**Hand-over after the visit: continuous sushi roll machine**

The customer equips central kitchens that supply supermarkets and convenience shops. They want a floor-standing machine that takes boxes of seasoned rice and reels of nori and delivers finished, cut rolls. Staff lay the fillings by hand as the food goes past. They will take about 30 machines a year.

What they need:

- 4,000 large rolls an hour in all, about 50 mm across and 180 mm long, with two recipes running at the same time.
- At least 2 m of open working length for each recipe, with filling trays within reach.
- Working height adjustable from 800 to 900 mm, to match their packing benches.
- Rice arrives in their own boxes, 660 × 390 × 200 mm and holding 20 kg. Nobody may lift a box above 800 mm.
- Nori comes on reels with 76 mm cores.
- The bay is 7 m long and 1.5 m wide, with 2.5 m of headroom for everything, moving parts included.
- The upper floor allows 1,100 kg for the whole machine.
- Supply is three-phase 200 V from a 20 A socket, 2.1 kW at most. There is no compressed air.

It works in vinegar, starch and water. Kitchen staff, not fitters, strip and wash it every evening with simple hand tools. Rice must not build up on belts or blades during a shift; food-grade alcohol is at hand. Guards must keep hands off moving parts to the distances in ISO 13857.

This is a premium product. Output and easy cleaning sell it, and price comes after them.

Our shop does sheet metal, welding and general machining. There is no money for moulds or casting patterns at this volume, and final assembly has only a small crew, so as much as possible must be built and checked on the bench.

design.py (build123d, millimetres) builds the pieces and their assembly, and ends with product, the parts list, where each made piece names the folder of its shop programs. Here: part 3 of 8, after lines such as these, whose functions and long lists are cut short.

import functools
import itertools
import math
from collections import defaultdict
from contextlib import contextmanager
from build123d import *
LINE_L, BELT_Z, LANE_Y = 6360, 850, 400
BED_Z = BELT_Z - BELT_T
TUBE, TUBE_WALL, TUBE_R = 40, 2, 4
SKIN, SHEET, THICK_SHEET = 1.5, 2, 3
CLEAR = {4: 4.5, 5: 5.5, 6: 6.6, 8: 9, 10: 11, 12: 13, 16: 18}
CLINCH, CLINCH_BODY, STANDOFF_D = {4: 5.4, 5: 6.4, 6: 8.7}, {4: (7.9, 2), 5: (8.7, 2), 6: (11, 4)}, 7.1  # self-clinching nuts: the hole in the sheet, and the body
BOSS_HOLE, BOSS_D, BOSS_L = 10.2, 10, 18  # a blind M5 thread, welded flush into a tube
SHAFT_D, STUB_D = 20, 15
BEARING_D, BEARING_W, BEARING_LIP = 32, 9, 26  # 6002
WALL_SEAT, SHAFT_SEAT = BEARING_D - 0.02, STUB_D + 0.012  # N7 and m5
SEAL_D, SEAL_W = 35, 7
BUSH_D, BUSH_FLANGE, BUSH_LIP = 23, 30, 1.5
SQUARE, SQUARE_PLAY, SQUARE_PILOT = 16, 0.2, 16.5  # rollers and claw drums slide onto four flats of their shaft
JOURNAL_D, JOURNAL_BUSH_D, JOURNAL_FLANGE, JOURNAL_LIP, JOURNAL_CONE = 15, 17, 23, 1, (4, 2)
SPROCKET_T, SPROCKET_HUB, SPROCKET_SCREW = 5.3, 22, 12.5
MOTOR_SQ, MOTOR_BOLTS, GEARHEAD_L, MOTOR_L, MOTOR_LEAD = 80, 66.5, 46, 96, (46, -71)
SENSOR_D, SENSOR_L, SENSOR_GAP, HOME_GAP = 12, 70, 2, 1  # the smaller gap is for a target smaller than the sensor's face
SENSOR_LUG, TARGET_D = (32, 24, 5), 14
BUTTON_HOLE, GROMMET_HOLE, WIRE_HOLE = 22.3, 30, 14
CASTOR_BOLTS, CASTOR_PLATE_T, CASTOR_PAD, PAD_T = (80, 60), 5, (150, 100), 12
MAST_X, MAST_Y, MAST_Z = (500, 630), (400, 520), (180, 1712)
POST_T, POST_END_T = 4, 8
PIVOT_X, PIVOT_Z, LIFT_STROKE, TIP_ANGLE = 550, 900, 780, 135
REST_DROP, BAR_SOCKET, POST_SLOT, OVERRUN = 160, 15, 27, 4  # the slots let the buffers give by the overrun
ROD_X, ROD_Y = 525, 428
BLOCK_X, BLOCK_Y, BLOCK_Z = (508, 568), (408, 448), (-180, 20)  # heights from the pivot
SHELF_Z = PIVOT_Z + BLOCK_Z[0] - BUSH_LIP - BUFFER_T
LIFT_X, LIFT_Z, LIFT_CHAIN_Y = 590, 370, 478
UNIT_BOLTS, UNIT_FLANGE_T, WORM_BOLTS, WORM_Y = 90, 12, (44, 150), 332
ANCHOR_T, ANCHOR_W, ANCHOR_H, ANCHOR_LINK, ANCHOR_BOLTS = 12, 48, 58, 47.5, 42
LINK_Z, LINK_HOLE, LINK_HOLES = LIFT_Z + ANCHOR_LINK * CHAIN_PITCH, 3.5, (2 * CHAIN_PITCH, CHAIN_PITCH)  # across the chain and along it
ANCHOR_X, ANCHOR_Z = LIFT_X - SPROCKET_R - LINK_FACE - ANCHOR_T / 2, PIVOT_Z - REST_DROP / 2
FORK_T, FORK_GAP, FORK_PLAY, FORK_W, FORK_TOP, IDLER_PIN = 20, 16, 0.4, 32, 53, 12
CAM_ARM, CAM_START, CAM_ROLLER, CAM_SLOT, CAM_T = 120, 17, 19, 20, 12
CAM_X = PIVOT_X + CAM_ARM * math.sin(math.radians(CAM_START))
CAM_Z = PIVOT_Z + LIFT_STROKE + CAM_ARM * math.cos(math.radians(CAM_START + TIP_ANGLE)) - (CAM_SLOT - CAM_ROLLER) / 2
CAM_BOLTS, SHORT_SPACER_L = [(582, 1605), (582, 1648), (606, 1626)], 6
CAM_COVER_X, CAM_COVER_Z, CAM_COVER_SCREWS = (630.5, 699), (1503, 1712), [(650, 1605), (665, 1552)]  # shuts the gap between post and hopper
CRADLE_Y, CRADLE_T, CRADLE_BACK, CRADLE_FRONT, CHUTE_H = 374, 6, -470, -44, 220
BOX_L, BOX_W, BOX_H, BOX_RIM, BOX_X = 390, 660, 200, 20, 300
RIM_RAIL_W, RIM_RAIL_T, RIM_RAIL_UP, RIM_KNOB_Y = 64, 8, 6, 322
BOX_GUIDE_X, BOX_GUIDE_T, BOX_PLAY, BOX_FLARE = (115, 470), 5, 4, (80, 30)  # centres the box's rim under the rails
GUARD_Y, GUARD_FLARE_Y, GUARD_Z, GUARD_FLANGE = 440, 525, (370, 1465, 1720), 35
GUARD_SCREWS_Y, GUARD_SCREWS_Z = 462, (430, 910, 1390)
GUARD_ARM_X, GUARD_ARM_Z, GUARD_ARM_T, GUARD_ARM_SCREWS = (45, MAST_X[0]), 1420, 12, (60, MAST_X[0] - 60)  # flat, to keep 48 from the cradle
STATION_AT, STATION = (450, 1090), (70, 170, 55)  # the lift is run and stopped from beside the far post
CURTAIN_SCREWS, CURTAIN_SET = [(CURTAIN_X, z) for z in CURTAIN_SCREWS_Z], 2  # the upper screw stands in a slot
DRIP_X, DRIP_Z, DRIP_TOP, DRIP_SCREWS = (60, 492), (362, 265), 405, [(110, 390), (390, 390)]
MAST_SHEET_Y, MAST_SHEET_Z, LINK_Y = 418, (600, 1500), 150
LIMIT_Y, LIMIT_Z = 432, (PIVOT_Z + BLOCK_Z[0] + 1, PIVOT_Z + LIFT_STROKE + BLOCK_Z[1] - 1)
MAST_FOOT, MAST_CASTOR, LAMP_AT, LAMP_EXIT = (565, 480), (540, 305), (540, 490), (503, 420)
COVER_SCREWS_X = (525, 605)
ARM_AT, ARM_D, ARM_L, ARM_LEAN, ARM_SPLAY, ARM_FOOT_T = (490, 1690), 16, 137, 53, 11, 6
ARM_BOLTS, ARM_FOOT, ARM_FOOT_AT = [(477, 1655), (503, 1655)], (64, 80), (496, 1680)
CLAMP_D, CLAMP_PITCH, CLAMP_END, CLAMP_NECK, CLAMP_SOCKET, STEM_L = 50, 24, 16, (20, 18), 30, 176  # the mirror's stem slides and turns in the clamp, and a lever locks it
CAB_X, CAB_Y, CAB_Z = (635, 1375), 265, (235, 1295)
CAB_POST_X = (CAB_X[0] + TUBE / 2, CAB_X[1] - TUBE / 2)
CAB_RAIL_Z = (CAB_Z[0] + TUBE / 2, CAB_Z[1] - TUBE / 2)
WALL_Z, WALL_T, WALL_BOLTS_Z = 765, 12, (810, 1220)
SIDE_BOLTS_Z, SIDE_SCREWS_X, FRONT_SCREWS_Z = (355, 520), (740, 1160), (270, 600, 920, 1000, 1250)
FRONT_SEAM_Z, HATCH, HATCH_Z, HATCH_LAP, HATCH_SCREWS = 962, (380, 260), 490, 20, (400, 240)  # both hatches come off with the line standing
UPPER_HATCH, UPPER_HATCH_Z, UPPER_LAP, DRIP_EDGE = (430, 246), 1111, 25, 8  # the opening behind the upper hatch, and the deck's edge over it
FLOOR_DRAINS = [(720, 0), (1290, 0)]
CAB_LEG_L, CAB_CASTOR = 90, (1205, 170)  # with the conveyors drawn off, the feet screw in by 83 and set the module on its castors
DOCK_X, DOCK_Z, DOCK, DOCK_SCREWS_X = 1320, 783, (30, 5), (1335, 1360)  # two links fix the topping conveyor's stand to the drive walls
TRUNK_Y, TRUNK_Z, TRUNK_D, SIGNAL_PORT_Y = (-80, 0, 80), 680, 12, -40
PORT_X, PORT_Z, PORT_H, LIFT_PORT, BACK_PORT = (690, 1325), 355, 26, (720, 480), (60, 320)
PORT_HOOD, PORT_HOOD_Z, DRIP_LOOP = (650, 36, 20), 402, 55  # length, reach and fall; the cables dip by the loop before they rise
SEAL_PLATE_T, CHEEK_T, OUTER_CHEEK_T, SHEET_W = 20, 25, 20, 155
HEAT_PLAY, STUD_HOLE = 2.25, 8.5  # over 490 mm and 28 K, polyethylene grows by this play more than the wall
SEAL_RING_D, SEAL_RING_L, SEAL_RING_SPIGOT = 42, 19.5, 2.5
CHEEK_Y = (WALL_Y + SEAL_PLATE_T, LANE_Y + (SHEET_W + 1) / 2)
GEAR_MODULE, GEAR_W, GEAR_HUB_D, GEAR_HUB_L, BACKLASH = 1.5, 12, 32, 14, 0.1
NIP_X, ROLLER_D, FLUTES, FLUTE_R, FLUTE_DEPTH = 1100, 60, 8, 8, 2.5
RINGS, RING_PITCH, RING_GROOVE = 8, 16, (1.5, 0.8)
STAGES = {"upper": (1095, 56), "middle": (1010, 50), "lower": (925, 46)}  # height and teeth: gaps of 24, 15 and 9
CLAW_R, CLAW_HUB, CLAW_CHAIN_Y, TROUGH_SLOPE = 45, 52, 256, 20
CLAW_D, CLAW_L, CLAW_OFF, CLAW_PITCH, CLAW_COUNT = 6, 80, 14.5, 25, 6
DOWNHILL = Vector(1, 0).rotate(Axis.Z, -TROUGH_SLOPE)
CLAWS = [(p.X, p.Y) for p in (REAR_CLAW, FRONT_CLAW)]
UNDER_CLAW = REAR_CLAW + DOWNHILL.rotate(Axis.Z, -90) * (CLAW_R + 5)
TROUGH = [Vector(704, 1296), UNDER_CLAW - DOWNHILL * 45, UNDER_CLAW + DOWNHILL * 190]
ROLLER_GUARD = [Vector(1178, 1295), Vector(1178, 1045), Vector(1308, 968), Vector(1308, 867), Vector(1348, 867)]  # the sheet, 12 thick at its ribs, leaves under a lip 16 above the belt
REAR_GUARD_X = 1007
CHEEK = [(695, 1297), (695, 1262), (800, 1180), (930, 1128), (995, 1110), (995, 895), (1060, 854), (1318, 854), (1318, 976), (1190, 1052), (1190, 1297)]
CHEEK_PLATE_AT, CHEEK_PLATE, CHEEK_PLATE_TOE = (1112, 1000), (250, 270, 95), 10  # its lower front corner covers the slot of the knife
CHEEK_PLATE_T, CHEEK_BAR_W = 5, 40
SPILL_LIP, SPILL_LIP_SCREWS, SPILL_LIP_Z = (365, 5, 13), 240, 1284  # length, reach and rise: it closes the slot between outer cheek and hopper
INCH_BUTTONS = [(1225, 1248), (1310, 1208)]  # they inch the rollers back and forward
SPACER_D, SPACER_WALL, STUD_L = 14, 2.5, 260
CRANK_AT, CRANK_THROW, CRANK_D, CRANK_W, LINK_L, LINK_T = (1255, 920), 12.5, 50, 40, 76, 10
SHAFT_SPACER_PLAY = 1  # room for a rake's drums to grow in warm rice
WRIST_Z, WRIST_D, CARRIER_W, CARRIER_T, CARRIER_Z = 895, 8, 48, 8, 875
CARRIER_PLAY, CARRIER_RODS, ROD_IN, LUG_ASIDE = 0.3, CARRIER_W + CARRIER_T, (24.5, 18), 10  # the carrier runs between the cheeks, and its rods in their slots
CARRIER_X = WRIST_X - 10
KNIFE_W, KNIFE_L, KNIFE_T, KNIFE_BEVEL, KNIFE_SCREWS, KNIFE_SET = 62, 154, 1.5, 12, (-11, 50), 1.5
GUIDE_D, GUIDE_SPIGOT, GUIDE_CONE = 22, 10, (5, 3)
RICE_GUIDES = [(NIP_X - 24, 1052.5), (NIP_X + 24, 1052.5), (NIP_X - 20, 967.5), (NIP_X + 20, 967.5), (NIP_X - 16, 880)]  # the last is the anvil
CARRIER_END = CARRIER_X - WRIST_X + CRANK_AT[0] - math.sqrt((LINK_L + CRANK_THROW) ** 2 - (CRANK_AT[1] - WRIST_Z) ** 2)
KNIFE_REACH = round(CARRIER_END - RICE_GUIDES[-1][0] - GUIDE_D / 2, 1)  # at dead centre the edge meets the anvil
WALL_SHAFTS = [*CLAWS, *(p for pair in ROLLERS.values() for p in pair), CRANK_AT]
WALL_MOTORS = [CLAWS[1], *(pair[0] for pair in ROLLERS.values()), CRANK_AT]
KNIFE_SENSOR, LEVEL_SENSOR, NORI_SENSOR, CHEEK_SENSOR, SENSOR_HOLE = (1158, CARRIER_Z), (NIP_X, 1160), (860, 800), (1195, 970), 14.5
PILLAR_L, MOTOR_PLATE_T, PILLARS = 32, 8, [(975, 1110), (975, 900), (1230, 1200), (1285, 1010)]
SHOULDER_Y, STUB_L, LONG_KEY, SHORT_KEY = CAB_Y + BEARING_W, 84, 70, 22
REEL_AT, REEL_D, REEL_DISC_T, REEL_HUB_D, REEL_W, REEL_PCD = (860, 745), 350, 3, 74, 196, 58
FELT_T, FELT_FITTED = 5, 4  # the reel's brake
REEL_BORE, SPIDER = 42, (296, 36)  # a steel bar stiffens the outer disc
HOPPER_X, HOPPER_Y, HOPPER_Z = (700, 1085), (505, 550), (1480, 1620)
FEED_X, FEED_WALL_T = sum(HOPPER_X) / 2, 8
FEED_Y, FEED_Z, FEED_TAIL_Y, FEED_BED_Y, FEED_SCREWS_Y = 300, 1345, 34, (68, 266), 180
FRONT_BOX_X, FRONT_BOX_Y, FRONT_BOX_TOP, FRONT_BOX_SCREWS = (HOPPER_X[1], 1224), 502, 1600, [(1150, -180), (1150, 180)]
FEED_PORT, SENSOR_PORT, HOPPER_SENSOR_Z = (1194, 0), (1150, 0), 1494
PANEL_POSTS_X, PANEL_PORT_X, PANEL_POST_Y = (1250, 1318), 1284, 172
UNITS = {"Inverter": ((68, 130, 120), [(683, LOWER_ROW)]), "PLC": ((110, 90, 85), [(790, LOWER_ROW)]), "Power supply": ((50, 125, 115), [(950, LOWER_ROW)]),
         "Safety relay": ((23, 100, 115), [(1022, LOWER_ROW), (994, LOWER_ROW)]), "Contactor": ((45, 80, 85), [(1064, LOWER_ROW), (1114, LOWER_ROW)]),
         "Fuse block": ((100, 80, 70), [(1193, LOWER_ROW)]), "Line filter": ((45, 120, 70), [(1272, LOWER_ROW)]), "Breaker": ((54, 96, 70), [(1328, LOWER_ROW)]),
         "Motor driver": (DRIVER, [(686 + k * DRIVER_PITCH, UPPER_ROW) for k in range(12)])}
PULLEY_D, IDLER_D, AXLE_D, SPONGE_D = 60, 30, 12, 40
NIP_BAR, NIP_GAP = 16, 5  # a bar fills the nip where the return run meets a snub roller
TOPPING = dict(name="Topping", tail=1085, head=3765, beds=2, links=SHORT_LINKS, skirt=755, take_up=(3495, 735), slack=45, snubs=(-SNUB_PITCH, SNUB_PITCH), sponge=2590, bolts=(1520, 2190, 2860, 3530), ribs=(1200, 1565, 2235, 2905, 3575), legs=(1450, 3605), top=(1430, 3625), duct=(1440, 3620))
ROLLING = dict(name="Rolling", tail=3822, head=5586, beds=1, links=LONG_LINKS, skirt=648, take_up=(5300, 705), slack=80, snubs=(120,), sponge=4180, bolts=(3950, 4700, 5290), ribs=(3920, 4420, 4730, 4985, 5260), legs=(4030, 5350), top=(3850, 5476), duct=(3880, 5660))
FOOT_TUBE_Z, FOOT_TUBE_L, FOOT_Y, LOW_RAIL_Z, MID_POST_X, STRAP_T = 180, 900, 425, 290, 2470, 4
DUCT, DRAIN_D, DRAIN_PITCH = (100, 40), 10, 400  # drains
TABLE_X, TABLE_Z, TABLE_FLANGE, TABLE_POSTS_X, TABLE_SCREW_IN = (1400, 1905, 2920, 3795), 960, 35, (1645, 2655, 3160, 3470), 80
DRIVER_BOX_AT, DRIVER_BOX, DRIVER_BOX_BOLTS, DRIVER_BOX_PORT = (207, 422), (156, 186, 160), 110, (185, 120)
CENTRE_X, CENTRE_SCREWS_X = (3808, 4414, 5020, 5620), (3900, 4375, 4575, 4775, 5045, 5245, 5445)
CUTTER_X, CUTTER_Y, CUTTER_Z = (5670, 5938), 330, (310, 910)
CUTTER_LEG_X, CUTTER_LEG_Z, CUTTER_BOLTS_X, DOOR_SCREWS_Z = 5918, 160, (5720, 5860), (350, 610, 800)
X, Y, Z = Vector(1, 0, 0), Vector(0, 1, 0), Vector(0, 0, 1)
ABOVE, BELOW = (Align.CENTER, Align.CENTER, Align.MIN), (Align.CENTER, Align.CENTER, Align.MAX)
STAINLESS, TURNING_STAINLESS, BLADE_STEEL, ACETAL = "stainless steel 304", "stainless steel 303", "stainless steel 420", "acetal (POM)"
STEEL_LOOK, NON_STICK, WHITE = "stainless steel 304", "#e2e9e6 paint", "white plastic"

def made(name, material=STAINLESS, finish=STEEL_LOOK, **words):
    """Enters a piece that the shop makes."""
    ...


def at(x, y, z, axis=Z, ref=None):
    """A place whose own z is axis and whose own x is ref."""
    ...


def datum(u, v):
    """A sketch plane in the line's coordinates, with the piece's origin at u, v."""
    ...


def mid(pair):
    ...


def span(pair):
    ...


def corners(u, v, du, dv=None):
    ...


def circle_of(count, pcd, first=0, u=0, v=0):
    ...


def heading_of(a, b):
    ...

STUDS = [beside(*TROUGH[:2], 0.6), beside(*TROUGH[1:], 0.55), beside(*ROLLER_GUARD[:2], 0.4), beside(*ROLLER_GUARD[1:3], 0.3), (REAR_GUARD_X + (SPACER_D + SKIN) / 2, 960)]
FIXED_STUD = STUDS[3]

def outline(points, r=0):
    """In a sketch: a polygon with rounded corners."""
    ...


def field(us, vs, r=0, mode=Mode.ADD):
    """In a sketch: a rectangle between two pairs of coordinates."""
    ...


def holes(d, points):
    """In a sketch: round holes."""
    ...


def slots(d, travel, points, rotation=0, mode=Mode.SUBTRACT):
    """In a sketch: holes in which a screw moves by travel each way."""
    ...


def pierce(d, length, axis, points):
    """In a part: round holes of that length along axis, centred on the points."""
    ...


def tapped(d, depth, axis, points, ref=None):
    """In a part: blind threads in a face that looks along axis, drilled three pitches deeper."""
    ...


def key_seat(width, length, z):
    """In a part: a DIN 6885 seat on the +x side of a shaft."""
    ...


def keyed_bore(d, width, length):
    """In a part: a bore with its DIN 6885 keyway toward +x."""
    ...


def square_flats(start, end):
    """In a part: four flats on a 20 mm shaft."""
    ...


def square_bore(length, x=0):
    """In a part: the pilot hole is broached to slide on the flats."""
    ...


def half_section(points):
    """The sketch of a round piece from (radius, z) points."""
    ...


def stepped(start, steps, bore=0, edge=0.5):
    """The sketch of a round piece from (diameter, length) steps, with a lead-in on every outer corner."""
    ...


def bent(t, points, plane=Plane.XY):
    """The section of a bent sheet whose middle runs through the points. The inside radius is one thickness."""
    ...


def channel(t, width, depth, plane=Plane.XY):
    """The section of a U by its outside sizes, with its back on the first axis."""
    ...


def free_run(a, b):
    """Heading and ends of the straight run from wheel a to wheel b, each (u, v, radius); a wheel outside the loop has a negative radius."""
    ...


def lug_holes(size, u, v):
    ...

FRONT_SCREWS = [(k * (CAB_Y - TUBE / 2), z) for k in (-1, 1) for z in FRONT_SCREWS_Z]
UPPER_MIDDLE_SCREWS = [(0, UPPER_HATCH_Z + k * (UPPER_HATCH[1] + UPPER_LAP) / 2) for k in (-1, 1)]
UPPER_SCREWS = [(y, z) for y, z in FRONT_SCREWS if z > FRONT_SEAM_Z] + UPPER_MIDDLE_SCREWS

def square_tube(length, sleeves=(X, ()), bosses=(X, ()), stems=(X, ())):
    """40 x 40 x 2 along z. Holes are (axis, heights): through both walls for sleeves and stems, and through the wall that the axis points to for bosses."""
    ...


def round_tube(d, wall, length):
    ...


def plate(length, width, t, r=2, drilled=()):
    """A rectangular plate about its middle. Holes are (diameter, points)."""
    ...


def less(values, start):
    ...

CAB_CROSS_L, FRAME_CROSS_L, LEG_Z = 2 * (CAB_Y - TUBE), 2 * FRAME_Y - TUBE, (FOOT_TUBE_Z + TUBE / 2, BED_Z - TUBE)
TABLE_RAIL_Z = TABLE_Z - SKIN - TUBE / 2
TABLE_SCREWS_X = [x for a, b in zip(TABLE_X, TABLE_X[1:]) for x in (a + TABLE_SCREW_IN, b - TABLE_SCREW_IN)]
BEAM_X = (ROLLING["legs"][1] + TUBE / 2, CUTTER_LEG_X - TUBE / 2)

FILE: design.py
DRIVER_BOX_BOLTS_Z = [DRIVER_BOX_AT[1] + k * DRIVER_BOX_BOLTS / 2 for k in (-1, 1)]
POST_SLEEVES = (Y, less(SIDE_BOLTS_Z + WALL_BOLTS_Z, CAB_Z[0]))
INSERTS = {"Cabinet back post": dict(sleeves=POST_SLEEVES),
           "Cabinet front post": dict(sleeves=POST_SLEEVES, bosses=(X, less(FRONT_SCREWS_Z, CAB_Z[0]))),
           "Panel rail": dict(bosses=(X, less(SIDE_SCREWS_X, CAB_X[0] + TUBE))),
           "Reel rail": dict(sleeves=(X, [REEL_AT[0] - CAB_X[0] - TUBE])),
           "Cabinet back rail": dict(sleeves=(X, [CAB_CROSS_L / 2 + k * LINK_Y for k in (-1, 1)])),
           "Mast base tube": dict(sleeves=(X, [MAST_Y[0] + k * LINK_Y for k in (-1, 1)])),
           "Box leg": dict(sleeves=(X, less(DRIVER_BOX_BOLTS_Z, LEG_Z[0]))),
           "Topping top rail": dict(sleeves=(X, less(TOPPING["bolts"], TOPPING["top"][0]))),
           "Rolling top rail": dict(sleeves=(X, less(ROLLING["bolts"], ROLLING["top"][0])), bosses=(Y, less(CENTRE_SCREWS_X, ROLLING["top"][0]))),
           "Table rail": dict(bosses=(X, less(TABLE_SCREWS_X, TABLE_X[0]))),
           "Cutter beam": dict(sleeves=(Y, less(CUTTER_BOLTS_X, BEAM_X[0])))}


@made("Bolt sleeve")
def make_bolt_sleeve():
    return round_tube(SPACER_D, SPACER_WALL, TUBE)


@made("Threaded boss")
def make_threaded_boss():
    with BuildPart() as boss:
        revolve(stepped(-BOSS_L, [(BOSS_D, BOSS_L)]), Axis.Z)
        tapped(5, 12, Z, [(0, 0, 0)])
    return boss.part


@made("Cabinet back post")
def make_cabinet_back_post():
    return square_tube(span(CAB_Z), **INSERTS["Cabinet back post"])


@made("Cabinet front post")
def make_cabinet_front_post():
    return square_tube(span(CAB_Z), **INSERTS["Cabinet front post"])


@made("Cabinet side rail")
def make_cabinet_side_rail():
    return square_tube(span(CAB_X) - 2 * TUBE)


@made("Panel rail")
def make_panel_rail():
    return square_tube(span(CAB_X) - 2 * TUBE, **INSERTS["Panel rail"])


@made("Reel rail")
def make_reel_rail():
    return square_tube(span(CAB_X) - 2 * TUBE, **INSERTS["Reel rail"])


@made("Cabinet cross rail")
def make_cabinet_cross_rail():
    return square_tube(CAB_CROSS_L)


@made("Cabinet back rail")
def make_cabinet_back_rail():
    return square_tube(CAB_CROSS_L, **INSERTS["Cabinet back rail"])


@made("Cabinet leg")
def make_cabinet_leg():
    return square_tube(CAB_LEG_L)


@made("Mast base tube")
def make_mast_base_tube():
    return square_tube(2 * MAST_Y[0], **INSERTS["Mast base tube"])


@made("Guard arm")
def make_guard_arm():
    return plate(span(GUARD_ARM_X), TUBE, GUARD_ARM_T, 2, [(5, [(x - mid(GUARD_ARM_X), 0) for x in GUARD_ARM_SCREWS])])


@made("Foot tube")
def make_foot_tube():
    return square_tube(FOOT_TUBE_L, stems=(Y, [FOOT_TUBE_L / 2 + k * FOOT_Y for k in (-1, 1)]))


@made("Frame leg")
def make_frame_leg():
    return square_tube(span(LEG_Z))


@made("Box leg")
def make_box_leg():
    return square_tube(span(LEG_Z), **INSERTS["Box leg"])


@made("Frame cross rail")
def make_frame_cross_rail():
    return square_tube(FRAME_CROSS_L)


@made("Topping top rail")
def make_topping_top_rail():
    return square_tube(span(TOPPING["top"]), **INSERTS["Topping top rail"])


@made("Rolling top rail")
def make_rolling_top_rail():
    return square_tube(span(ROLLING["top"]), **INSERTS["Rolling top rail"])


@made("Topping low rail")
def make_topping_low_rail():
    return square_tube(span(TOPPING["legs"]) - TUBE)


@made("Rolling low rail")
def make_rolling_low_rail():
    return square_tube(span(ROLLING["legs"]) - TUBE)


@made("Middle post")
def make_middle_post():
    return square_tube(LEG_Z[1] - LOW_RAIL_Z - TUBE / 2)


@made("Table post")
def make_table_post():
    return square_tube(TABLE_RAIL_Z - TUBE / 2 - BED_Z)


@made("Table rail")
def make_table_rail():
    return square_tube(span(TABLE_X), **INSERTS["Table rail"])


@made("Cutter beam")
def make_cutter_beam():
    return square_tube(span(BEAM_X), **INSERTS["Cutter beam"])


@made("Cutter leg")
def make_cutter_leg():
    return square_tube(CUTTER_Z[0] - CUTTER_LEG_Z)


@made("Tube cap")
def make_tube_cap():
    return plate(TUBE, TUBE, SHEET, TUBE_R)


@made("Foot cap")
def make_foot_cap():
    return plate(TUBE, TUBE, THICK_SHEET, TUBE_R, [(CLEAR[16], [(0, 0)])])


@made("Castor pad")
def make_castor_pad():
    return plate(*CASTOR_PAD, PAD_T, 6, [(8, corners(0, 0, *CASTOR_BOLTS))])


@made("Tie strap")
def make_tie_strap():
    between = ROLLING["legs"][0] - TOPPING["legs"][1]
    return plate(between + 70, TUBE, STRAP_T, 10, [(CLEAR[16], [(-between / 2, 0), (between / 2, 0)])])


DOCK_ENDS = (DOCK_X, TOPPING["legs"][0] - TUBE / 2)


@made("Docking link")
def make_docking_link():
    return plate(span(DOCK_ENDS), *DOCK, 2, [(CLEAR[8], [(x - mid(DOCK_ENDS), 0) for x in DOCK_SCREWS_X])])


@made("Sensor lug")
def make_sensor_lug():
    return plate(*SENSOR_LUG, 2, [(SENSOR_D, [(0, 0)])])


def drains(length):
    """In a part: a row of holes along a channel's web, where wash water leaves."""
    pierce(DRAIN_D, 6, Y, [(0, 0, z) for z in range(DRAIN_PITCH // 2, round(length) - 50, DRAIN_PITCH)])


def cable_duct(unit):
    """One of two lengths, which are butted and welded."""
    with BuildPart() as duct:
        extrude(channel(SKIN, *DUCT), amount=span(unit["duct"]) / 2)
        drains(span(unit["duct"]) / 2)
    return duct.part


@made("Topping duct")
def make_topping_duct():
    return cable_duct(TOPPING)


@made("Rolling duct")
def make_rolling_duct():
    return cable_duct(ROLLING)

# ---------------------------------------------------------------- Lifter

def mast_post(far):
    """A channel with its web toward the cradle. The far one carries the gearmotor and the limit switches."""
    def web(points):
        return [(x - mid(MAST_X), 0, z - MAST_Z[0]) for x, z in points]

    def flange(k, points):
        return [(k * span(MAST_X) / 2, y - MAST_Y[0], z - MAST_Z[0]) for y, z in points]

    low, high = PIVOT_Z - REST_DROP - OVERRUN, PIVOT_Z + LIFT_STROKE + OVERRUN
    with BuildPart() as post:
        extrude(channel(POST_T, span(MAST_X), span(MAST_Y)), amount=span(MAST_Z))
        with BuildSketch(Plane.XZ):
            with Locations((PIVOT_X - mid(MAST_X), (low + high) / 2 - MAST_Z[0])):
                SlotCenterToCenter(high - low, POST_SLOT, rotation=90)
        extrude(amount=-POST_T, mode=Mode.SUBTRACT)
        pierce(30, 10, Y, web([(LIFT_X, LIFT_Z)]))
        pierce(CLEAR[12], 10, Y, web([(LIFT_X, LIFT_Z + k * UNIT_BOLTS / 2) for k in (-1, 1)]))
        pierce(CLEAR[8], 10, Y, web(CAM_BOLTS))
        pierce(CLINCH[5], 10, X, flange(-1, [(GUARD_SCREWS_Y, z) for z in GUARD_SCREWS_Z]))
        pierce(14, 10, X, flange(-1, [(LIFT_CHAIN_Y - SPROCKET_SCREW, LIFT_Z)]))  # for the key of the sprocket's set screw
        pierce(CLINCH[6], 10, X, flange(1, ARM_BOLTS))
        if far:
            pierce(CLEAR[8], 10, Y, web(corners(LIFT_X, LIFT_Z, *WORM_BOLTS)))
            pierce(SENSOR_D, 10, X, flange(1, [(LIMIT_Y, z) for z in LIMIT_Z]))
        else:
            pierce(WIRE_HOLE, 10, X, flange(1, [LAMP_EXIT]))
            mirror(about=Plane.XZ, mode=Mode.REPLACE)
    return post.part


@made("Far post")
def make_far_post():
    return mast_post(True)


@made("Near post")
def make_near_post():
    return mast_post(False)


def post_plate(xs, ys, drilled, screws_x):
    """Closes or divides a post; the cover is screwed to its outer edge."""
    with BuildPart() as piece:
        with BuildSketch(datum(mid(MAST_X), MAST_Y[0])):
            field(xs, ys, POST_T + 0.5)
            for d, point in drilled:
                holes(d, [point])
        extrude(amount=POST_END_T / 2, both=True)
        tapped(5, 10, Y, [(x - mid(MAST_X), span(MAST_Y), 0) for x in screws_x])
    return piece.part


POST_TOP_HOLES = [(CLEAR[8], (ROD_X, ROD_Y)), (CLEAR[10], (LIFT_X, LIFT_CHAIN_Y))]


@made("Post top")
def make_post_top():
    return post_plate(MAST_X, MAST_Y, POST_TOP_HOLES, COVER_SCREWS_X)


@made("Beacon top")
def make_beacon_top():
    return post_plate(MAST_X, MAST_Y, [*POST_TOP_HOLES, (BUTTON_HOLE, LAMP_AT)], COVER_SCREWS_X)


@made("Post foot")
def make_post_foot():
    return post_plate(MAST_X, MAST_Y, [(CLEAR[16], MAST_FOOT)], COVER_SCREWS_X)


@made("Rod shelf")
def make_rod_shelf():
    return post_plate((MAST_X[0] + POST_T, 555), (MAST_Y[0] + POST_T, MAST_Y[1]), POST_TOP_HOLES[:1], COVER_SCREWS_X[:1])


POST_COVER_SCREWS = [*((x, z) for x in COVER_SCREWS_X for z in (MAST_Z[0] - POST_END_T / 2, MAST_Z[1] + POST_END_T / 2)), (COVER_SCREWS_X[0], SHELF_Z - POST_END_T / 2)]


@made("Post cover")
def make_post_cover():
    with BuildPart() as cover:
        with BuildSketch(datum(mid(MAST_X), MAST_Z[0])):
            field(MAST_X, (MAST_Z[0] - POST_END_T - 4, MAST_Z[1] + POST_END_T + 4), 3)
            holes(CLEAR[5], POST_COVER_SCREWS)
        extrude(amount=SKIN / 2, both=True)
    return cover.part


@made("Bearing pad")
def make_bearing_pad():
    return plate(UNIT_BOLTS + 28, 60, PAD_T, 6, [(30, [(0, 0)]), (10, [(k * UNIT_BOLTS / 2, 0) for k in (-1, 1)])])


@made("Mast sheet")
def make_mast_sheet():
    return plate(2 * MAST_SHEET_Y, span(MAST_SHEET_Z), THICK_SHEET, 5, [(CLEAR[8], [(k * LINK_Y, CAB_RAIL_Z[1] - mid(MAST_SHEET_Z)) for k in (-1, 1)])])


def tapped_bar(d, length, size, depth):
    """A round bar about its middle, tapped at both ends."""
    with BuildPart() as bar:
        revolve(stepped(-length / 2, [(d, length)]), Axis.Z)
        for k in (-1, 1):
            tapped(size, depth, Z * k, [(0, 0, k * length / 2)])
    return bar.part


def square_bar(length):
    """About its middle, tapped at both ends."""
    with BuildPart() as bar:
        Box(NIP_BAR, NIP_BAR, length)
        for k in (-1, 1):
            tapped(6, 15, Z * k, [(0, 0, k * length / 2)])
    return bar.part


@made("Guide rod", TURNING_STAINLESS)
def make_guide_rod():
    return tapped_bar(SHAFT_D, MAST_Z[1] - SHELF_Z, 8, 16)


@made("Carriage bar", TURNING_STAINLESS)
def make_carriage_bar():
    return tapped_bar(SHAFT_D, 2 * (BLOCK_Y[0] + BAR_SOCKET), 8, 22)


@made("Carriage block", "aluminium 6061-T6", "aluminium")
def make_carriage_block():
    bars = [(0, -span(BLOCK_Y) / 2, k * REST_DROP / 2) for k in (-1, 1)]
    with BuildPart() as block:
        with BuildSketch(datum(PIVOT_X, ROD_Y)):
            field(BLOCK_X, BLOCK_Y)
            holes(BUSH_D, [(ROD_X, ROD_Y)])
        extrude(amount=span(BLOCK_Z) / 2, both=True)
        pierce(SHAFT_D, 2 * BAR_SOCKET, Y, bars)
        pierce(CLEAR[8], 2 * span(BLOCK_Y), Y, bars)
        tapped(6, 15, Y, [(ANCHOR_X - PIVOT_X, span(BLOCK_Y) / 2, k * ANCHOR_BOLTS / 2) for k in (-1, 1)])
    return block.part


@made("Chain anchor")
def make_chain_anchor():
    with BuildPart() as anchor:
        with BuildSketch(datum(BLOCK_Y[1], ANCHOR_Z)):
            field((BLOCK_Y[1], BLOCK_Y[1] + ANCHOR_W), (ANCHOR_Z - ANCHOR_H / 2, ANCHOR_Z + ANCHOR_H / 2), 1.5)
            holes(3, corners(LIFT_CHAIN_Y, LINK_Z, *LINK_HOLES))
        extrude(amount=ANCHOR_T / 2, both=True)
        pierce(CLEAR[6], 2 * ANCHOR_W, X, [(ANCHOR_W / 2, k * ANCHOR_BOLTS / 2, 0) for k in (-1, 1)])
    return anchor.part


@made("Idler fork")
def make_idler_fork():
    with BuildPart() as fork:
        with BuildSketch():
            field((-FORK_W / 2, FORK_W / 2), (-14, FORK_TOP), 1.5)
            field((-(FORK_GAP + FORK_PLAY) / 2, (FORK_GAP + FORK_PLAY) / 2), (-20, FORK_TOP - 20), 2, Mode.SUBTRACT)
        extrude(amount=FORK_T / 2, both=True)
        pierce(IDLER_PIN, FORK_W, X, [(0, 0, 0)])
        pierce(10, 44, Y, [(0, FORK_TOP, 0)])
    return fork.part


@made("Lift shaft", TURNING_STAINLESS)
def make_lift_shaft():
    half = LIFT_CHAIN_Y + 5
    with BuildPart() as shaft:
        revolve(stepped(-half, [(SHAFT_D, 2 * half)]), Axis.Z)
        key_seat(6, LONG_KEY, WORM_Y)
        for k in (-1, 1):
            key_seat(6, SHORT_KEY, k * (LIFT_CHAIN_Y - SHORT_KEY / 2))
    return shaft.part


@made("Tipping cam")
def make_tipping_cam():
    """The origin is where the follower's upright and level paths meet. The slot's lower lip brings the cradle back from past its balance."""
    half, end = CAM_SLOT / 2, PIVOT_X + CAM_ARM + 1 - CAM_X
    with BuildPart() as cam:
        with BuildSketch():
            with BuildLine():
                Polyline((half, -half), (half, -32), (end + 8, -32), (end + 26, -14), (end + 26, 30), (25, 90), (-20, 90), (-20, -22), (-half - 3, -22), (-half, -half))
                RadiusArc((-half, -half), (half, half), CAM_SLOT)
                Line((half, half), (end, half))
                ThreePointArc((end, half), (end + half, 0), (end, -half))
                Line((end, -half), (half, -half))
            make_face()
            holes(CLEAR[8], [(x - CAM_X, z - CAM_Z) for x, z in CAM_BOLTS])
            holes(5, [(x - CAM_X, z - CAM_Z) for x, z in CAM_COVER_SCREWS])
        extrude(amount=CAM_T / 2, both=True)
    return cam.part


@made("Cam cover")
def make_cam_cover():
    with BuildPart() as cover:
        with BuildSketch(datum(CAM_X, CAM_Z)):
            field(CAM_COVER_X, CAM_COVER_Z, 4)
            holes(CLEAR[5], CAM_COVER_SCREWS)
        extrude(amount=SHEET / 2, both=True)
    return cover.part


@made("Cradle side")
def make_cradle_side():
    floor, rest = -BOX_H - SHEET, -SHAFT_D / 2
    with BuildPart() as cheek:
        with BuildSketch():
            outline([(CRADLE_BACK, floor), (rest, floor), (rest, -70), (25, -15), (56, 116), (40, 134), (CRADLE_FRONT + SHEET, 90), (CRADLE_FRONT + SHEET, CHUTE_H), (-85, CHUTE_H), (-115, 14), (-440, 14), (CRADLE_BACK, -20)], 3)
            field((-420, -90), (-165, -30), 25, Mode.SUBTRACT)
            holes(BUSH_D, [(0, 0)])
            holes(8, circle_of(1, 2 * CAM_ARM, 90 - CAM_START))
        extrude(amount=CRADLE_T / 2, both=True)
    return cheek.part


@made("Cradle pan", finish=NON_STICK)
def make_cradle_pan():
    floor, front = -BOX_H - SHEET / 2, CRADLE_FRONT + SHEET / 2
    with BuildPart() as pan:
        extrude(bent(SHEET, [(CRADLE_BACK, floor), (front, floor), (front, CHUTE_H)]), amount=CRADLE_Y, both=True)
    return pan.part


@made("Rim rail")
def make_rim_rail():
    return plate(260, RIM_RAIL_W, RIM_RAIL_T, 3, [(8, [(0, RIM_KNOB_Y - CRADLE_Y + RIM_RAIL_W / 2)])])


@made("Box guide")
def make_box_guide():
    """The origin is on the cradle's side, at the flared end."""
    length, width = span(BOX_GUIDE_X), CRADLE_Y - BOX_W / 2 - BOX_PLAY
    with BuildPart() as guide:
        with BuildSketch():
            outline([(0, 0), (0, BOX_FLARE[1] - width), (BOX_FLARE[0], -width), (length, -width), (length, 0)], 2)
        extrude(amount=BOX_GUIDE_T / 2, both=True)
    return guide.part


@made("Cradle spacer")
def make_cradle_spacer():
    return round_tube(25, 2, BLOCK_Y[0] - CRADLE_Y - CRADLE_T - BUSH_LIP - 0.5)


@made("Short spacer")
def make_short_spacer():
    return round_tube(SPACER_D, SPACER_WALL, SHORT_SPACER_L)


def lifter_guard(far):
    """The far one carries the lift's control station."""
    length, knee, top = MAST_X[0], GUARD_Z[1] - GUARD_Z[0], span(GUARD_Z)

    def web(points):
        return [((x - length / 2) * (1 if far else -1), 0, z - GUARD_Z[0]) for x, z in points]

    with BuildPart() as guard:
        extrude(channel(SHEET, length, GUARD_FLANGE), amount=knee - 12)
        extrude(bent(SHEET, [(SHEET / 2, 0), (SHEET / 2, knee), (GUARD_FLARE_Y - GUARD_Y, top)], Plane.YZ), amount=length / 2 - 2 * SHEET, both=True)
        pierce(CLEAR[5], length + 2, X, [(0, GUARD_SCREWS_Y - GUARD_Y, z - GUARD_Z[0]) for z in GUARD_SCREWS_Z])
        pierce(CLEAR[5], 6, Y, web(DRIP_SCREWS + CURTAIN_SCREWS[:1] + [(x, GUARD_ARM_Z) for x in GUARD_ARM_SCREWS]))
        with BuildSketch(Plane.XZ):
            slots(CLEAR[5], CURTAIN_SET, [(x, z) for x, _, z in web(CURTAIN_SCREWS[1:])], 90, Mode.ADD)
        extrude(amount=3, both=True, mode=Mode.SUBTRACT)
        if far:
            pierce(CLINCH[4], 6, Y, web(lug_holes(STATION, *STATION_AT)))
    return guard.part


@made("Lifter guard")
def make_lifter_guard():
    return lifter_guard(False)


@made("Station guard")
def make_station_guard():
    return lifter_guard(True)


@made("Drip tray")
def make_drip_tray():
    fall = Vector(span(DRIP_X), 0, span(DRIP_Z))
    with BuildPart() as tray:
        extrude(channel(SHEET, 2 * GUARD_Y, 160, Plane(origin=(0, 0, 0), x_dir=Y, z_dir=fall)), amount=fall.length)
        split(bisect_by=Plane.XY.offset(DRIP_TOP - DRIP_Z[0]), keep=Keep.BOTTOM)
        split(bisect_by=Plane.YZ.offset(fall.X + 2), keep=Keep.BOTTOM)
        pierce(CLINCH[5], 2 * GUARD_Y + 2, Y, [(x - DRIP_X[0], 0, z - DRIP_Z[0]) for x, z in DRIP_SCREWS])
    return tray.part


@made("Mirror foot")
def make_mirror_foot():
    return plate(*ARM_FOOT, ARM_FOOT_T, 5, [(CLEAR[6], [(y - ARM_FOOT_AT[0], z - ARM_FOOT_AT[1]) for y, z in ARM_BOLTS])])


@made("Mirror arm")
def make_mirror_arm():
    with BuildPart() as arm:
        with Locations((0, 0, ARM_L)):
            Cylinder(ARM_D / 2, ARM_L + ARM_D, align=BELOW)
        split(bisect_by=Plane.XY.rotated((0, ARM_LEAN, 0)), keep=Keep.TOP)
    return arm.part


@made("Mirror stem")
def make_mirror_stem():
    with BuildPart() as stem:
        Cylinder(ARM_D / 2, STEM_L, align=ABOVE)
    return stem.part


def turned_clamp():
    with BuildPart() as blank:
        revolve(stepped(-CLAMP_PITCH - CLAMP_END, [(CLAMP_D, CLAMP_PITCH + 2 * CLAMP_END), CLAMP_NECK], edge=1), Axis.Z)
        tapped(8, CLAMP_END + CLAMP_NECK[1] - ARM_D / 2 + 1, Z, [(0, 0, CLAMP_END + CLAMP_NECK[1])])
    return blank.part


@made("Mirror clamp")
def make_mirror_clamp():
    """The stem passes along x through the origin; the arm's socket opens toward -x, and the lever's neck points along z."""
    with BuildPart() as clamp:
        add(turned_clamp())
        pierce(ARM_D + 0.1, CLAMP_D + 2, X, [(0, 0, 0)])
        pierce(ARM_D + 0.1, 2 * CLAMP_SOCKET, X, [(-CLAMP_D / 2, 0, -CLAMP_PITCH)])
    return clamp.part


# ---------------------------------------------------------------- Supply cabinet

FEED_WALLS_X = (HOPPER_X[0] + FEED_WALL_T / 2, HOPPER_X[1] - FEED_WALL_T / 2)
FEED_SCREWS = [(x, k * FEED_SCREWS_Y) for x in FEED_WALLS_X for k in (-1, 1)]


@made("Cabinet floor")
def make_cabinet_floor():
    return plate(span(CAB_X), 2 * CAB_Y, THICK_SHEET, TUBE_R, [(CLEAR[16], [(CAB_POST_X[1] - mid(CAB_X), k * (CAB_Y - TUBE / 2)) for k in (-1, 1)]), (DRAIN_D, [(x - mid(CAB_X), y) for x, y in FLOOR_DRAINS])])


@made("Cabinet deck")
def make_cabinet_deck():
    with BuildPart() as deck:
        with BuildSketch(datum(mid(CAB_X), 0)):
            field((CAB_X[0], CAB_X[1] + DRIP_EDGE), (-CAB_Y, CAB_Y), TUBE_R)
            holes(CLEAR[5], FEED_SCREWS + FRONT_BOX_SCREWS)
            holes(CLEAR[8], [(x, k * PANEL_POST_Y) for x in PANEL_POSTS_X for k in (-1, 1)])
            holes(GROMMET_HOLE, [FEED_PORT, SENSOR_PORT, (PANEL_PORT_X, -PANEL_POST_Y), (PANEL_PORT_X, PANEL_POST_Y)])
        extrude(amount=THICK_SHEET / 2, both=True)
    return deck.part


@made("Cabinet back")
def make_cabinet_back():
    return plate(2 * CAB_Y, span(CAB_Z), SHEET, 2, [(CLEAR[8], corners(0, 0, 2 * LINK_Y, span(CAB_RAIL_Z))), (GROMMET_HOLE, [(BACK_PORT[0], BACK_PORT[1] - mid(CAB_Z))])])


@made("Cabinet front")
def make_cabinet_front():
    """It stays on, with the cables through it; both hatches lap over it on foam."""
    with BuildPart() as front:
        with BuildSketch(datum(0, CAB_Z[0])):
            field((-CAB_Y, CAB_Y), CAB_Z, 3)
            holes(CLEAR[5], FRONT_SCREWS)
            holes(GROMMET_HOLE, [(y, TRUNK_Z) for y in (*TRUNK_Y, SIGNAL_PORT_Y)])
            for size, z in ((HATCH, HATCH_Z), (UPPER_HATCH, UPPER_HATCH_Z)):
                with Locations((0, z)):
                    RectangleRounded(*size, 10, mode=Mode.SUBTRACT)
            holes(CLINCH[5], corners(0, HATCH_Z, *HATCH_SCREWS) + UPPER_MIDDLE_SCREWS)
        extrude(amount=SHEET / 2, both=True)
    return front.part


@made("Upper hatch")
def make_upper_hatch():
    """Above the table, in front of the gearmotors."""
    with BuildPart() as hatch:
        with BuildSketch(datum(0, UPPER_HATCH_Z)):
            field((-CAB_Y, CAB_Y), (FRONT_SEAM_Z, CAB_Z[1] - 0.5), 3)
            holes(CLEAR[5], UPPER_SCREWS)
        extrude(amount=SHEET / 2, both=True)
    return hatch.part


@made("Lower hatch")
def make_lower_hatch():
    return plate(*(size + 2 * HATCH_LAP for size in HATCH), SKIN, 6, [(CLEAR[5], corners(0, 0, *HATCH_SCREWS))])


SIDE_BOLTS = [(x, z) for x in CAB_POST_X for z in SIDE_BOLTS_Z]
WALL_BOLTS = [(x, z) for x in CAB_POST_X for z in WALL_BOLTS_Z]
FAR_BOLTS = SIDE_BOLTS[1:]  # the lift's worm gear stands in front of the first
UNIT_LUGS = [p for size, spots in UNITS.values() for spot in spots for p in lug_holes(size, *spot)]


def side_panel(far):
    with BuildPart() as panel:
        with BuildSketch(datum(CAB_X[0], CAB_Z[0])):
            field(CAB_X, (CAB_Z[0], WALL_Z - 0.5), 3)
            holes(CLEAR[8], [*(FAR_BOLTS if far else SIDE_BOLTS), REEL_AT])
            if far:
                holes(GROMMET_HOLE, [LIFT_PORT])
                holes(CLEAR[5], [(x, CAB_RAIL_Z[0]) for x in SIDE_SCREWS_X])
            else:
                field(PORT_X, (PORT_Z - PORT_H / 2, PORT_Z + PORT_H / 2), 10, Mode.SUBTRACT)
                holes(CLEAR[10], [(x, z) for x, z in UNIT_LUGS if z > CAB_Z[0]])  # room for the nuts in the electrical box's back
        extrude(amount=SHEET / 2, both=True)
    return panel.part


@made("Far side panel")
def make_far_side_panel():
    return side_panel(True)


@made("Near side panel")
def make_near_side_panel():
    return side_panel(False)


@made("Port hood")
def make_port_hood():
    """Sheds what runs down inside the near panel away from the electrical box's port."""
    length, reach, fall = PORT_HOOD
    with BuildPart() as hood:
        extrude(bent(SKIN, [(SKIN / 2, fall), (SKIN / 2, 0), (reach, -fall)]), amount=length / 2, both=True)
    return hood.part


def drive_wall(far):
    """The bearing seats are in the face z = 0, which looks into the cabinet."""
    with BuildPart() as wall:
        with BuildSketch(datum(CAB_X[0], WALL_Z)):
            field(CAB_X, (WALL_Z, CAB_Z[1]), 3)
            holes(BEARING_LIP, WALL_SHAFTS)
            holes(CLEAR[8], WALL_BOLTS[:2])
            holes(8, WALL_BOLTS[2:] + PILLARS + STUDS + [(x, DOCK_Z) for x in DOCK_SCREWS_X])
            holes(SENSOR_D, [KNIFE_SENSOR, LEVEL_SENSOR, NORI_SENSOR, CHEEK_SENSOR])
            holes(BUTTON_HOLE, INCH_BUTTONS)
        extrude(amount=-WALL_T)
        pierce(WALL_SEAT, 2 * BEARING_W, Z, [(x - CAB_X[0], z - WALL_Z, 0) for x, z in WALL_SHAFTS])
        if not far:
            mirror(about=Plane.XY, mode=Mode.REPLACE)
    return wall.part


@made("Far drive wall")
def make_far_drive_wall():
    return drive_wall(True)


@made("Near drive wall")
def make_near_drive_wall():
    return drive_wall(False)


@made("Motor plate")
def make_motor_plate():
    with BuildPart() as piece:
        with BuildSketch(datum(*CRANK_AT)):
            outline([(955, 855), (1305, 855), (1305, 1030), (1250, 1240), (955, 1240)], 10)
            holes(22, WALL_SHAFTS[1:])
            holes(6, [p for motor in WALL_MOTORS for p in corners(*motor, MOTOR_BOLTS)])
            holes(CLEAR[8], PILLARS)
            holes(16, [KNIFE_SENSOR, LEVEL_SENSOR, CHEEK_SENSOR])
        extrude(amount=MOTOR_PLATE_T / 2, both=True)
    return piece.part


@made("Pillar", TURNING_STAINLESS)
def make_pillar():
    with BuildPart() as pillar:
        revolve(stepped(0, [(20, PILLAR_L)], CLEAR[8]), Axis.Z)
    return pillar.part


# ---------------------------------------------------------------- Roller unit

def gear_blank(teeth):
    tip, hub, top = GEAR_MODULE * (teeth + 2) / 2, GEAR_HUB_D / 2, GEAR_W + GEAR_HUB_L
    with BuildPart() as blank:
        revolve(half_section([(STUB_D / 2, 0), (tip, 0), (tip, GEAR_W), (hub, GEAR_W), (hub, top - 0.5), (hub - 0.5, top), (STUB_D / 2, top)]), Axis.Z)
    return blank.part


def spur_gear(teeth):
    """Involute, 20 degrees, with a tooth on +x."""
    pitch_r, base_r = GEAR_MODULE * teeth / 2, GEAR_MODULE * teeth / 2 * math.cos(math.radians(20))

    def flank(r, k, hand):
        roll = math.acos(min(base_r / r, 1))
        half = (math.pi * GEAR_MODULE / 2 - BACKLASH) / (2 * pitch_r) + math.tan(math.radians(20)) - math.radians(20) - math.tan(roll) + roll
        return Vector(r, 0).rotate(Axis.Z, 360 * k / teeth + hand * math.degrees(half))

    radii = (pitch_r - 1.25 * GEAR_MODULE, pitch_r, pitch_r + GEAR_MODULE)
    rim = []
    for k in range(teeth):
        up, down = [flank(r, k, -1) for r in radii], [flank(r, k, 1) for r in radii[::-1]]
        rim += [Edge.make_three_point_arc(*up), Edge.make_line(up[2], down[0]), Edge.make_three_point_arc(*down), Edge.make_line(down[2], flank(radii[0], k + 1, -1))]
    with BuildPart() as gear:
        with BuildSketch():
            add(Face(Wire(rim)))
        extrude(amount=GEAR_W)
        revolve(stepped(GEAR_W - 1, [(GEAR_HUB_D, GEAR_HUB_L + 1)]), Axis.Z)
        keyed_bore(STUB_D, 5, 60)
        pierce(5, 12, X, [(14, 0, GEAR_W + GEAR_HUB_L / 2)])
    return gear.part


@made("Upper gear", "steel C45", "blackened steel")
def make_upper_gear():
    return spur_gear(STAGES["upper"][1])


@made("Middle gear", "steel C45", "blackened steel")
def make_middle_gear():
    return spur_gear(STAGES["middle"][1])


@made("Lower gear", "steel C45", "blackened steel")
def make_lower_gear():
    return spur_gear(STAGES["lower"][1])


STUB_KEY_Z, ROLLER_FLATS = -46, less((CHEEK_Y[0] + CHEEK_T, CHEEK_Y[1]), SHOULDER_Y)


@made("Roller shaft", TURNING_STAINLESS)
def make_roller_shaft():
    """Carries a roller, a claw drum or the eccentric. The origin is the shoulder; a short taper leads the bearing onto its seat, and a cone the cheek plate onto its journal."""
    stub, seat, body, journal, end = STUB_D / 2, SHAFT_SEAT / 2, SHAFT_D / 2, JOURNAL_D / 2, ROLLER_FLATS[1] + OUTER_CHEEK_T + CHEEK_PLATE_T + 3
    with BuildPart() as shaft:
        revolve(half_section([(0, -STUB_L), (stub - 0.5, -STUB_L), (stub, 0.5 - STUB_L), (stub, -BEARING_W - 1), (seat, -BEARING_W), (seat, 0), (body - 0.5, 0), (body, 0.5),
                              (body, ROLLER_FLATS[1] - 3), (journal, ROLLER_FLATS[1] - 0.5), (journal, end - JOURNAL_CONE[0]), (journal - JOURNAL_CONE[1], end), (0, end)]), Axis.Z)
        key_seat(5, LONG_KEY, STUB_KEY_Z)
        square_flats(*ROLLER_FLATS)
    return shaft.part


def drum_blank(d):
    with BuildPart() as blank:
        revolve(stepped(-SHEET_W / 2, [(d, SHEET_W)], SQUARE_PILOT), Axis.Z)
    return blank.part


@made("Sheeting roller", "HDPE", WHITE)
def make_sheeting_roller():
    with BuildPart() as roller:
        add(drum_blank(ROLLER_D))
        with BuildSketch(Plane.XZ):
            with Locations((ROLLER_D / 2, 0)):
                with GridLocations(1, RING_PITCH, 1, RINGS):
                    Rectangle(2 * RING_GROOVE[1], RING_GROOVE[0])
        revolve(axis=Axis.Z, mode=Mode.SUBTRACT)
        with Locations(*circle_of(FLUTES, ROLLER_D + 2 * (FLUTE_R - FLUTE_DEPTH), 180 / FLUTES)):
            Cylinder(FLUTE_R, SHEET_W + 2, mode=Mode.SUBTRACT)
        square_bore(SHEET_W)
    return roller.part


def claw_places():
    """The claws pass beside the shaft, each a quarter turn on from the last."""
    return [Rot(0, 0, 90 * k) * at(CLAW_OFF, 0, (k - (CLAW_COUNT - 1) / 2) * CLAW_PITCH, Y) for k in range(CLAW_COUNT)]


@made("Claw drum", "HDPE", WHITE)
def make_claw_drum():
    with BuildPart() as drum:
        add(drum_blank(CLAW_HUB))
        with Locations(*claw_places()):
            Cylinder(CLAW_D / 2 - 0.05, CLAW_HUB, mode=Mode.SUBTRACT)
        square_bore(SHEET_W)
    return drum.part


@made("Seal ring")
def make_seal_ring():
    """Centred in the drive wall's bore, so that the seal stays on its shaft's axis."""
    bore, spigot, seat, out, end = SHAFT_D / 2 + 1, (BEARING_LIP - 0.05) / 2, SEAL_D / 2, SEAL_RING_D / 2, SEAL_RING_L
    with BuildPart() as holder:
        revolve(half_section([(bore, -SEAL_RING_SPIGOT), (spigot - 0.5, -SEAL_RING_SPIGOT), (spigot, 0.5 - SEAL_RING_SPIGOT), (spigot, 0), (out, 0), (out, end - 0.5), (out - 0.5, end),
                              (seat + 0.5, end), (seat, end - 0.5), (seat, end - SEAL_W), (bore, end - SEAL_W)]), Axis.Z)
    return holder.part


def plastic_cheek(round_the_shafts):
    """In a sketch: the plate is fixed at one stud, grows away from it along the slots of the others, and locates no shaft."""
    outline(CHEEK, 10)
    holes(round_the_shafts + 2 * HEAT_PLAY, WALL_SHAFTS)
    holes(STUD_HOLE, [FIXED_STUD])
    for stud in STUDS:
        if stud != FIXED_STUD:
            slots(STUD_HOLE, HEAT_PLAY, [stud], heading_of(FIXED_STUD, stud))


@made("Seal plate", "HDPE", WHITE)
def make_seal_plate():
    with BuildPart() as piece:
        with BuildSketch(datum(*CRANK_AT)):
            plastic_cheek(SEAL_RING_D)
            holes(SENSOR_HOLE, [KNIFE_SENSOR, LEVEL_SENSOR, CHEEK_SENSOR])
        extrude(amount=SEAL_PLATE_T / 2, both=True)
    return piece.part


def roller_cheek(t, round_the_shafts, drilled):
    with BuildPart() as piece:
        with BuildSketch(datum(*CRANK_AT)):
            plastic_cheek(round_the_shafts)
            for d, points in drilled:
                holes(d, points)
            slots(CARRIER_T + 0.2, (CARRIER_X - CARRIER_END + CARRIER_RODS) / 2 + 2, [((CARRIER_X + CARRIER_END) / 2, CARRIER_Z)])
        extrude(amount=t / 2, both=True)
    return piece.part


@made("Cheek", "HDPE", WHITE)
def make_cheek():
    """The inner one holds the rice guides, and slides off the shafts with them."""
    return roller_cheek(CHEEK_T, SHAFT_D, [(GUIDE_SPIGOT, RICE_GUIDES), (SENSOR_HOLE, [LEVEL_SENSOR, CHEEK_SENSOR])])


SPILL_LIP_HOLES = [(FEED_X + k * SPILL_LIP_SCREWS / 2, SPILL_LIP_Z) for k in (-1, 1)]


@made("Outer cheek", "HDPE", WHITE)
def make_outer_cheek():
    return roller_cheek(OUTER_CHEEK_T, JOURNAL_BUSH_D, [(GUIDE_SPIGOT + 0.2, RICE_GUIDES), (GUIDE_SPIGOT, [CHEEK_SENSOR]), (CLEAR[12], [LEVEL_SENSOR]), (5, SPILL_LIP_HOLES)])

@made("Spill lip")
def make_spill_lip():
    """The origin is on the outer cheek's upper outer edge."""
    (length, reach, rise), down = SPILL_LIP, CHEEK[0][1] - SPILL_LIP_Z
    with BuildPart() as lip:
        extrude(bent(SKIN, [(SKIN / 2, -down - 10), (SKIN / 2, 0), (reach, rise)]), amount=length / 2, both=True)
        pierce(CLEAR[5], 6, X, [(0, -down, x - FEED_X) for x, _ in SPILL_LIP_HOLES])
    return lip.part


FEELER_L = CHEEK_Y[1] - CHEEK_Y[0] - CHEEK_T - SENSOR_GAP


@made("Cheek feeler", TURNING_STAINLESS)
def make_cheek_feeler():
    """Pressed into the outer cheek, it reaches across the lane to the safety sensor."""
    with BuildPart() as feeler:
        revolve(stepped(-FEELER_L, [(TARGET_D, FEELER_L), (GUIDE_SPIGOT + 0.1, OUTER_CHEEK_T - 1)]), Axis.Z)
    return feeler.part


CLAW_PLATE = [STUDS[0], STUDS[1], CLAWS[1], CLAWS[0]]


@made("Cheek plate")
def make_cheek_plate():
    """Of the drive wall's steel, so that it holds the shafts' outer bushes on the wall's centres at any heat."""
    with BuildPart() as piece:
        with BuildSketch(datum(*CHEEK_PLATE_AT)):
            with Locations(CHEEK_PLATE_AT):
                RectangleRounded(*CHEEK_PLATE)
                with Locations((CHEEK_PLATE[0] / 2, -CHEEK_PLATE[1] / 2)):
                    RectangleRounded(CHEEK_PLATE[2] + CHEEK_PLATE_TOE, CHEEK_PLATE[2] + CHEEK_PLATE_TOE, CHEEK_PLATE_TOE, align=(Align.MAX, Align.MIN))
            slots(CHEEK_BAR_W, CHEEK_BAR_W / 2, [(CRANK_AT[0] - CHEEK_BAR_W / 2, CRANK_AT[1])], mode=Mode.ADD)
            holes(JOURNAL_BUSH_D, WALL_SHAFTS[len(CLAWS):])
            holes(CLEAR[8], STUDS[3:])
        extrude(amount=CHEEK_PLATE_T / 2, both=True)
    return piece.part


@made("Claw plate")
def make_claw_plate():
    """Holds the outer bushes of both loosening shafts."""
    with BuildPart() as piece:
        with BuildSketch(datum(*CLAWS[0])):
            outline(CLAW_PLATE)
            offset(amount=CHEEK_BAR_W / 2)
            holes(JOURNAL_BUSH_D, CLAWS)
            holes(CLEAR[8], STUDS[:2])
        extrude(amount=CHEEK_PLATE_T / 2, both=True)
    return piece.part


@made("Cheek spacer")
def make_cheek_spacer():
    return round_tube(SPACER_D, SPACER_WALL, CHEEK_Y[1] - CHEEK_Y[0] - CHEEK_T)


def trough_sheet(points):
    with BuildPart() as sheet:
        extrude(bent(SKIN, [p - points[0] for p in points]), amount=SHEET_W / 2, both=True)
    return sheet.part


@made("Trough floor", finish=NON_STICK)
def make_trough_floor():
    return trough_sheet(TROUGH)


@made("Roller guard", finish=NON_STICK)
def make_roller_guard():
    return trough_sheet(ROLLER_GUARD)


TROUGH_OVER_GUARD = UNDER_CLAW + DOWNHILL * ((REAR_GUARD_X + SKIN / 2 - UNDER_CLAW.X) / DOWNHILL.X)
REAR_GUARD = [Vector(REAR_GUARD_X, TROUGH_OVER_GUARD.Y - SKIN / 2 / DOWNHILL.X), Vector(REAR_GUARD_X, 897), Vector(1076, 853)]  # it ends 4 from the belt, which lets the nori in and no finger


@made("Rear guard", finish=NON_STICK)
def make_rear_guard():
    return trough_sheet(REAR_GUARD)


@made("Rice guide", ACETAL, WHITE)
def make_rice_guide():
    """The long spigot is pressed into the inner cheek; the cone finds the outer one."""
    r, spigot, start = GUIDE_D / 2, GUIDE_SPIGOT / 2, -(SHEET_W + 1) / 2
    foot, end, tip = start - CHEEK_T + 1, SHEET_W / 2, SHEET_W / 2 + 15
    with BuildPart() as guide:
        revolve(half_section([(0, foot), (spigot - 0.5, foot), (spigot + 0.05, foot + 1), (spigot + 0.05, start), (r, start), (r, end), (spigot, end),
                              (spigot, tip - GUIDE_CONE[0]), (spigot - GUIDE_CONE[1], tip), (0, tip)]), Axis.Z)
    return guide.part


def eccentric_blank():
    with BuildPart() as blank:
        revolve(stepped(-CRANK_W / 2, [(CRANK_D - 0.1, CRANK_W)]), Axis.Z)
        pierce(SQUARE_PILOT, CRANK_W + 2, Z, [(-CRANK_THROW, 0, 0)])
    return blank.part


@made("Eccentric", TURNING_STAINLESS)
def make_eccentric():
    with BuildPart() as disc:
        add(eccentric_blank())
        square_bore(CRANK_W, -CRANK_THROW)
    return disc.part


SHAFT_SPACER_L = (SHEET_W - CRANK_W) / 2 - SHAFT_SPACER_PLAY


@made("Shaft spacer", ACETAL, WHITE)
def make_shaft_spacer():
    """Keeps the eccentric in the middle, and a rake's drums apart."""
    with BuildPart() as spacer:
        revolve(stepped(-SHAFT_SPACER_L / 2, [(IDLER_D, SHAFT_SPACER_L)], SHAFT_D + 0.2), Axis.Z)
    return spacer.part


@made("Knife link", ACETAL, WHITE)
def make_knife_link():
    with BuildPart() as link:
        with BuildSketch():
            with BuildLine():
                ends = [(0, 0, CRANK_D / 2 + 8), (LINK_L, 0, 9)]
                (_, a, b), (_, c, d) = free_run(*ends), free_run(*ends[::-1])
                Line(a, b)
                TangentArc(b, c, tangent=b - a)
                Line(c, d)
                TangentArc(d, a, tangent=d - c)
            make_face()
            holes(CRANK_D, [(0, 0)])
            holes(WRIST_D, [(LINK_L, 0)])
        extrude(amount=LINK_T / 2, both=True)
    return link.part


@made("Knife carrier")
def make_knife_carrier():
    return plate(CARRIER_W, SHEET_W + 1 - CARRIER_PLAY, CARRIER_T, 1, [(5, [(KNIFE_SCREWS[0], k * KNIFE_SCREWS[1]) for k in (-1, 1)])])


@made("Carrier rod")
def make_carrier_rod():
    """The origin is in the lane's middle; the longer end is the home sensor's target."""
    with BuildPart() as rod:
        revolve(stepped(-(SHEET_W + 1) / 2 - ROD_IN[0], [(CARRIER_T, SHEET_W + 1 + sum(ROD_IN))], edge=1), Axis.Z)
    return rod.part


@made("Knife lug")
def make_knife_lug():
    with BuildPart() as lug:
        with BuildSketch():
            Circle(10)
            field((-10, 10), (CARRIER_Z + CARRIER_T / 2 - WRIST_Z, 0))
            holes(6, [(0, 0)])
        extrude(amount=CARRIER_T / 2, both=True)
    return lug.part


def knife_blank():
    """Its slots set the edge to the anvil."""
    with BuildPart() as blank:
        with BuildSketch():
            field((0, KNIFE_W), (-KNIFE_L / 2, KNIFE_L / 2))
            slots(CLEAR[5], KNIFE_SET, [(KNIFE_REACH + KNIFE_SCREWS[0], k * KNIFE_SCREWS[1]) for k in (-1, 1)])
        extrude(amount=KNIFE_T)
    return blank.part


@made("Sheet knife", BLADE_STEEL)
def make_sheet_knife():
    """The edge lies on the y axis."""
    with BuildPart() as knife:
        add(knife_blank())
        split(bisect_by=Plane.XY.rotated((0, -KNIFE_BEVEL, 0)), keep=Keep.BOTTOM)
    return knife.part


REEL_Y = (LANE_Y - REEL_W / 2, LANE_Y + REEL_W / 2)


@made("Reel spindle", TURNING_STAINLESS)
def make_reel_spindle():
    collar, journal = REEL_Y[0] - BUSH_LIP - 0.2 - CAB_Y - SHEET, REEL_W + 2 * BUSH_LIP + 0.2 + FELT_FITTED
    with BuildPart() as spindle:
        revolve(stepped(0, [(BUSH_FLANGE, collar), (SHAFT_D, journal)]), Axis.Z)
        tapped(8, 16, -Z, [(0, 0, 0)])
        tapped(8, 16, Z, [(0, 0, collar + journal)])
    return spindle.part


@made("Reel hub", ACETAL, WHITE)
def make_reel_hub():
    """Takes a 76 mm (3 inch) core."""
    with BuildPart() as hub:
        revolve(stepped(-REEL_W / 2, [(REEL_HUB_D, REEL_W)], BUSH_D), Axis.Z)
        for k in (-1, 1):
            tapped(5, 16, Z * k, [(u, v, k * REEL_W / 2) for u, v in circle_of(3, REEL_PCD)])
    return hub.part


@made("Reel disc", "PET", "clear")
def make_reel_disc():
    """The outer one comes off over the star knob, to let a new roll on."""
    with BuildPart() as disc:
        with BuildSketch():
            Circle(REEL_D / 2)
            holes(REEL_BORE, [(0, 0)])
            holes(CLEAR[5], circle_of(3, REEL_PCD))
        extrude(amount=REEL_DISC_T / 2, both=True)
    return disc.part


@made("Reel spider")
def make_reel_spider():
    with BuildPart() as spider:
        with BuildSketch():
            Circle(REEL_HUB_D / 2 + 2)
            SlotOverall(*SPIDER, rotation=90)
            holes(REEL_BORE, [(0, 0)])
            holes(CLEAR[5], circle_of(3, REEL_PCD))
        extrude(amount=SHEET / 2, both=True)
    return spider.part
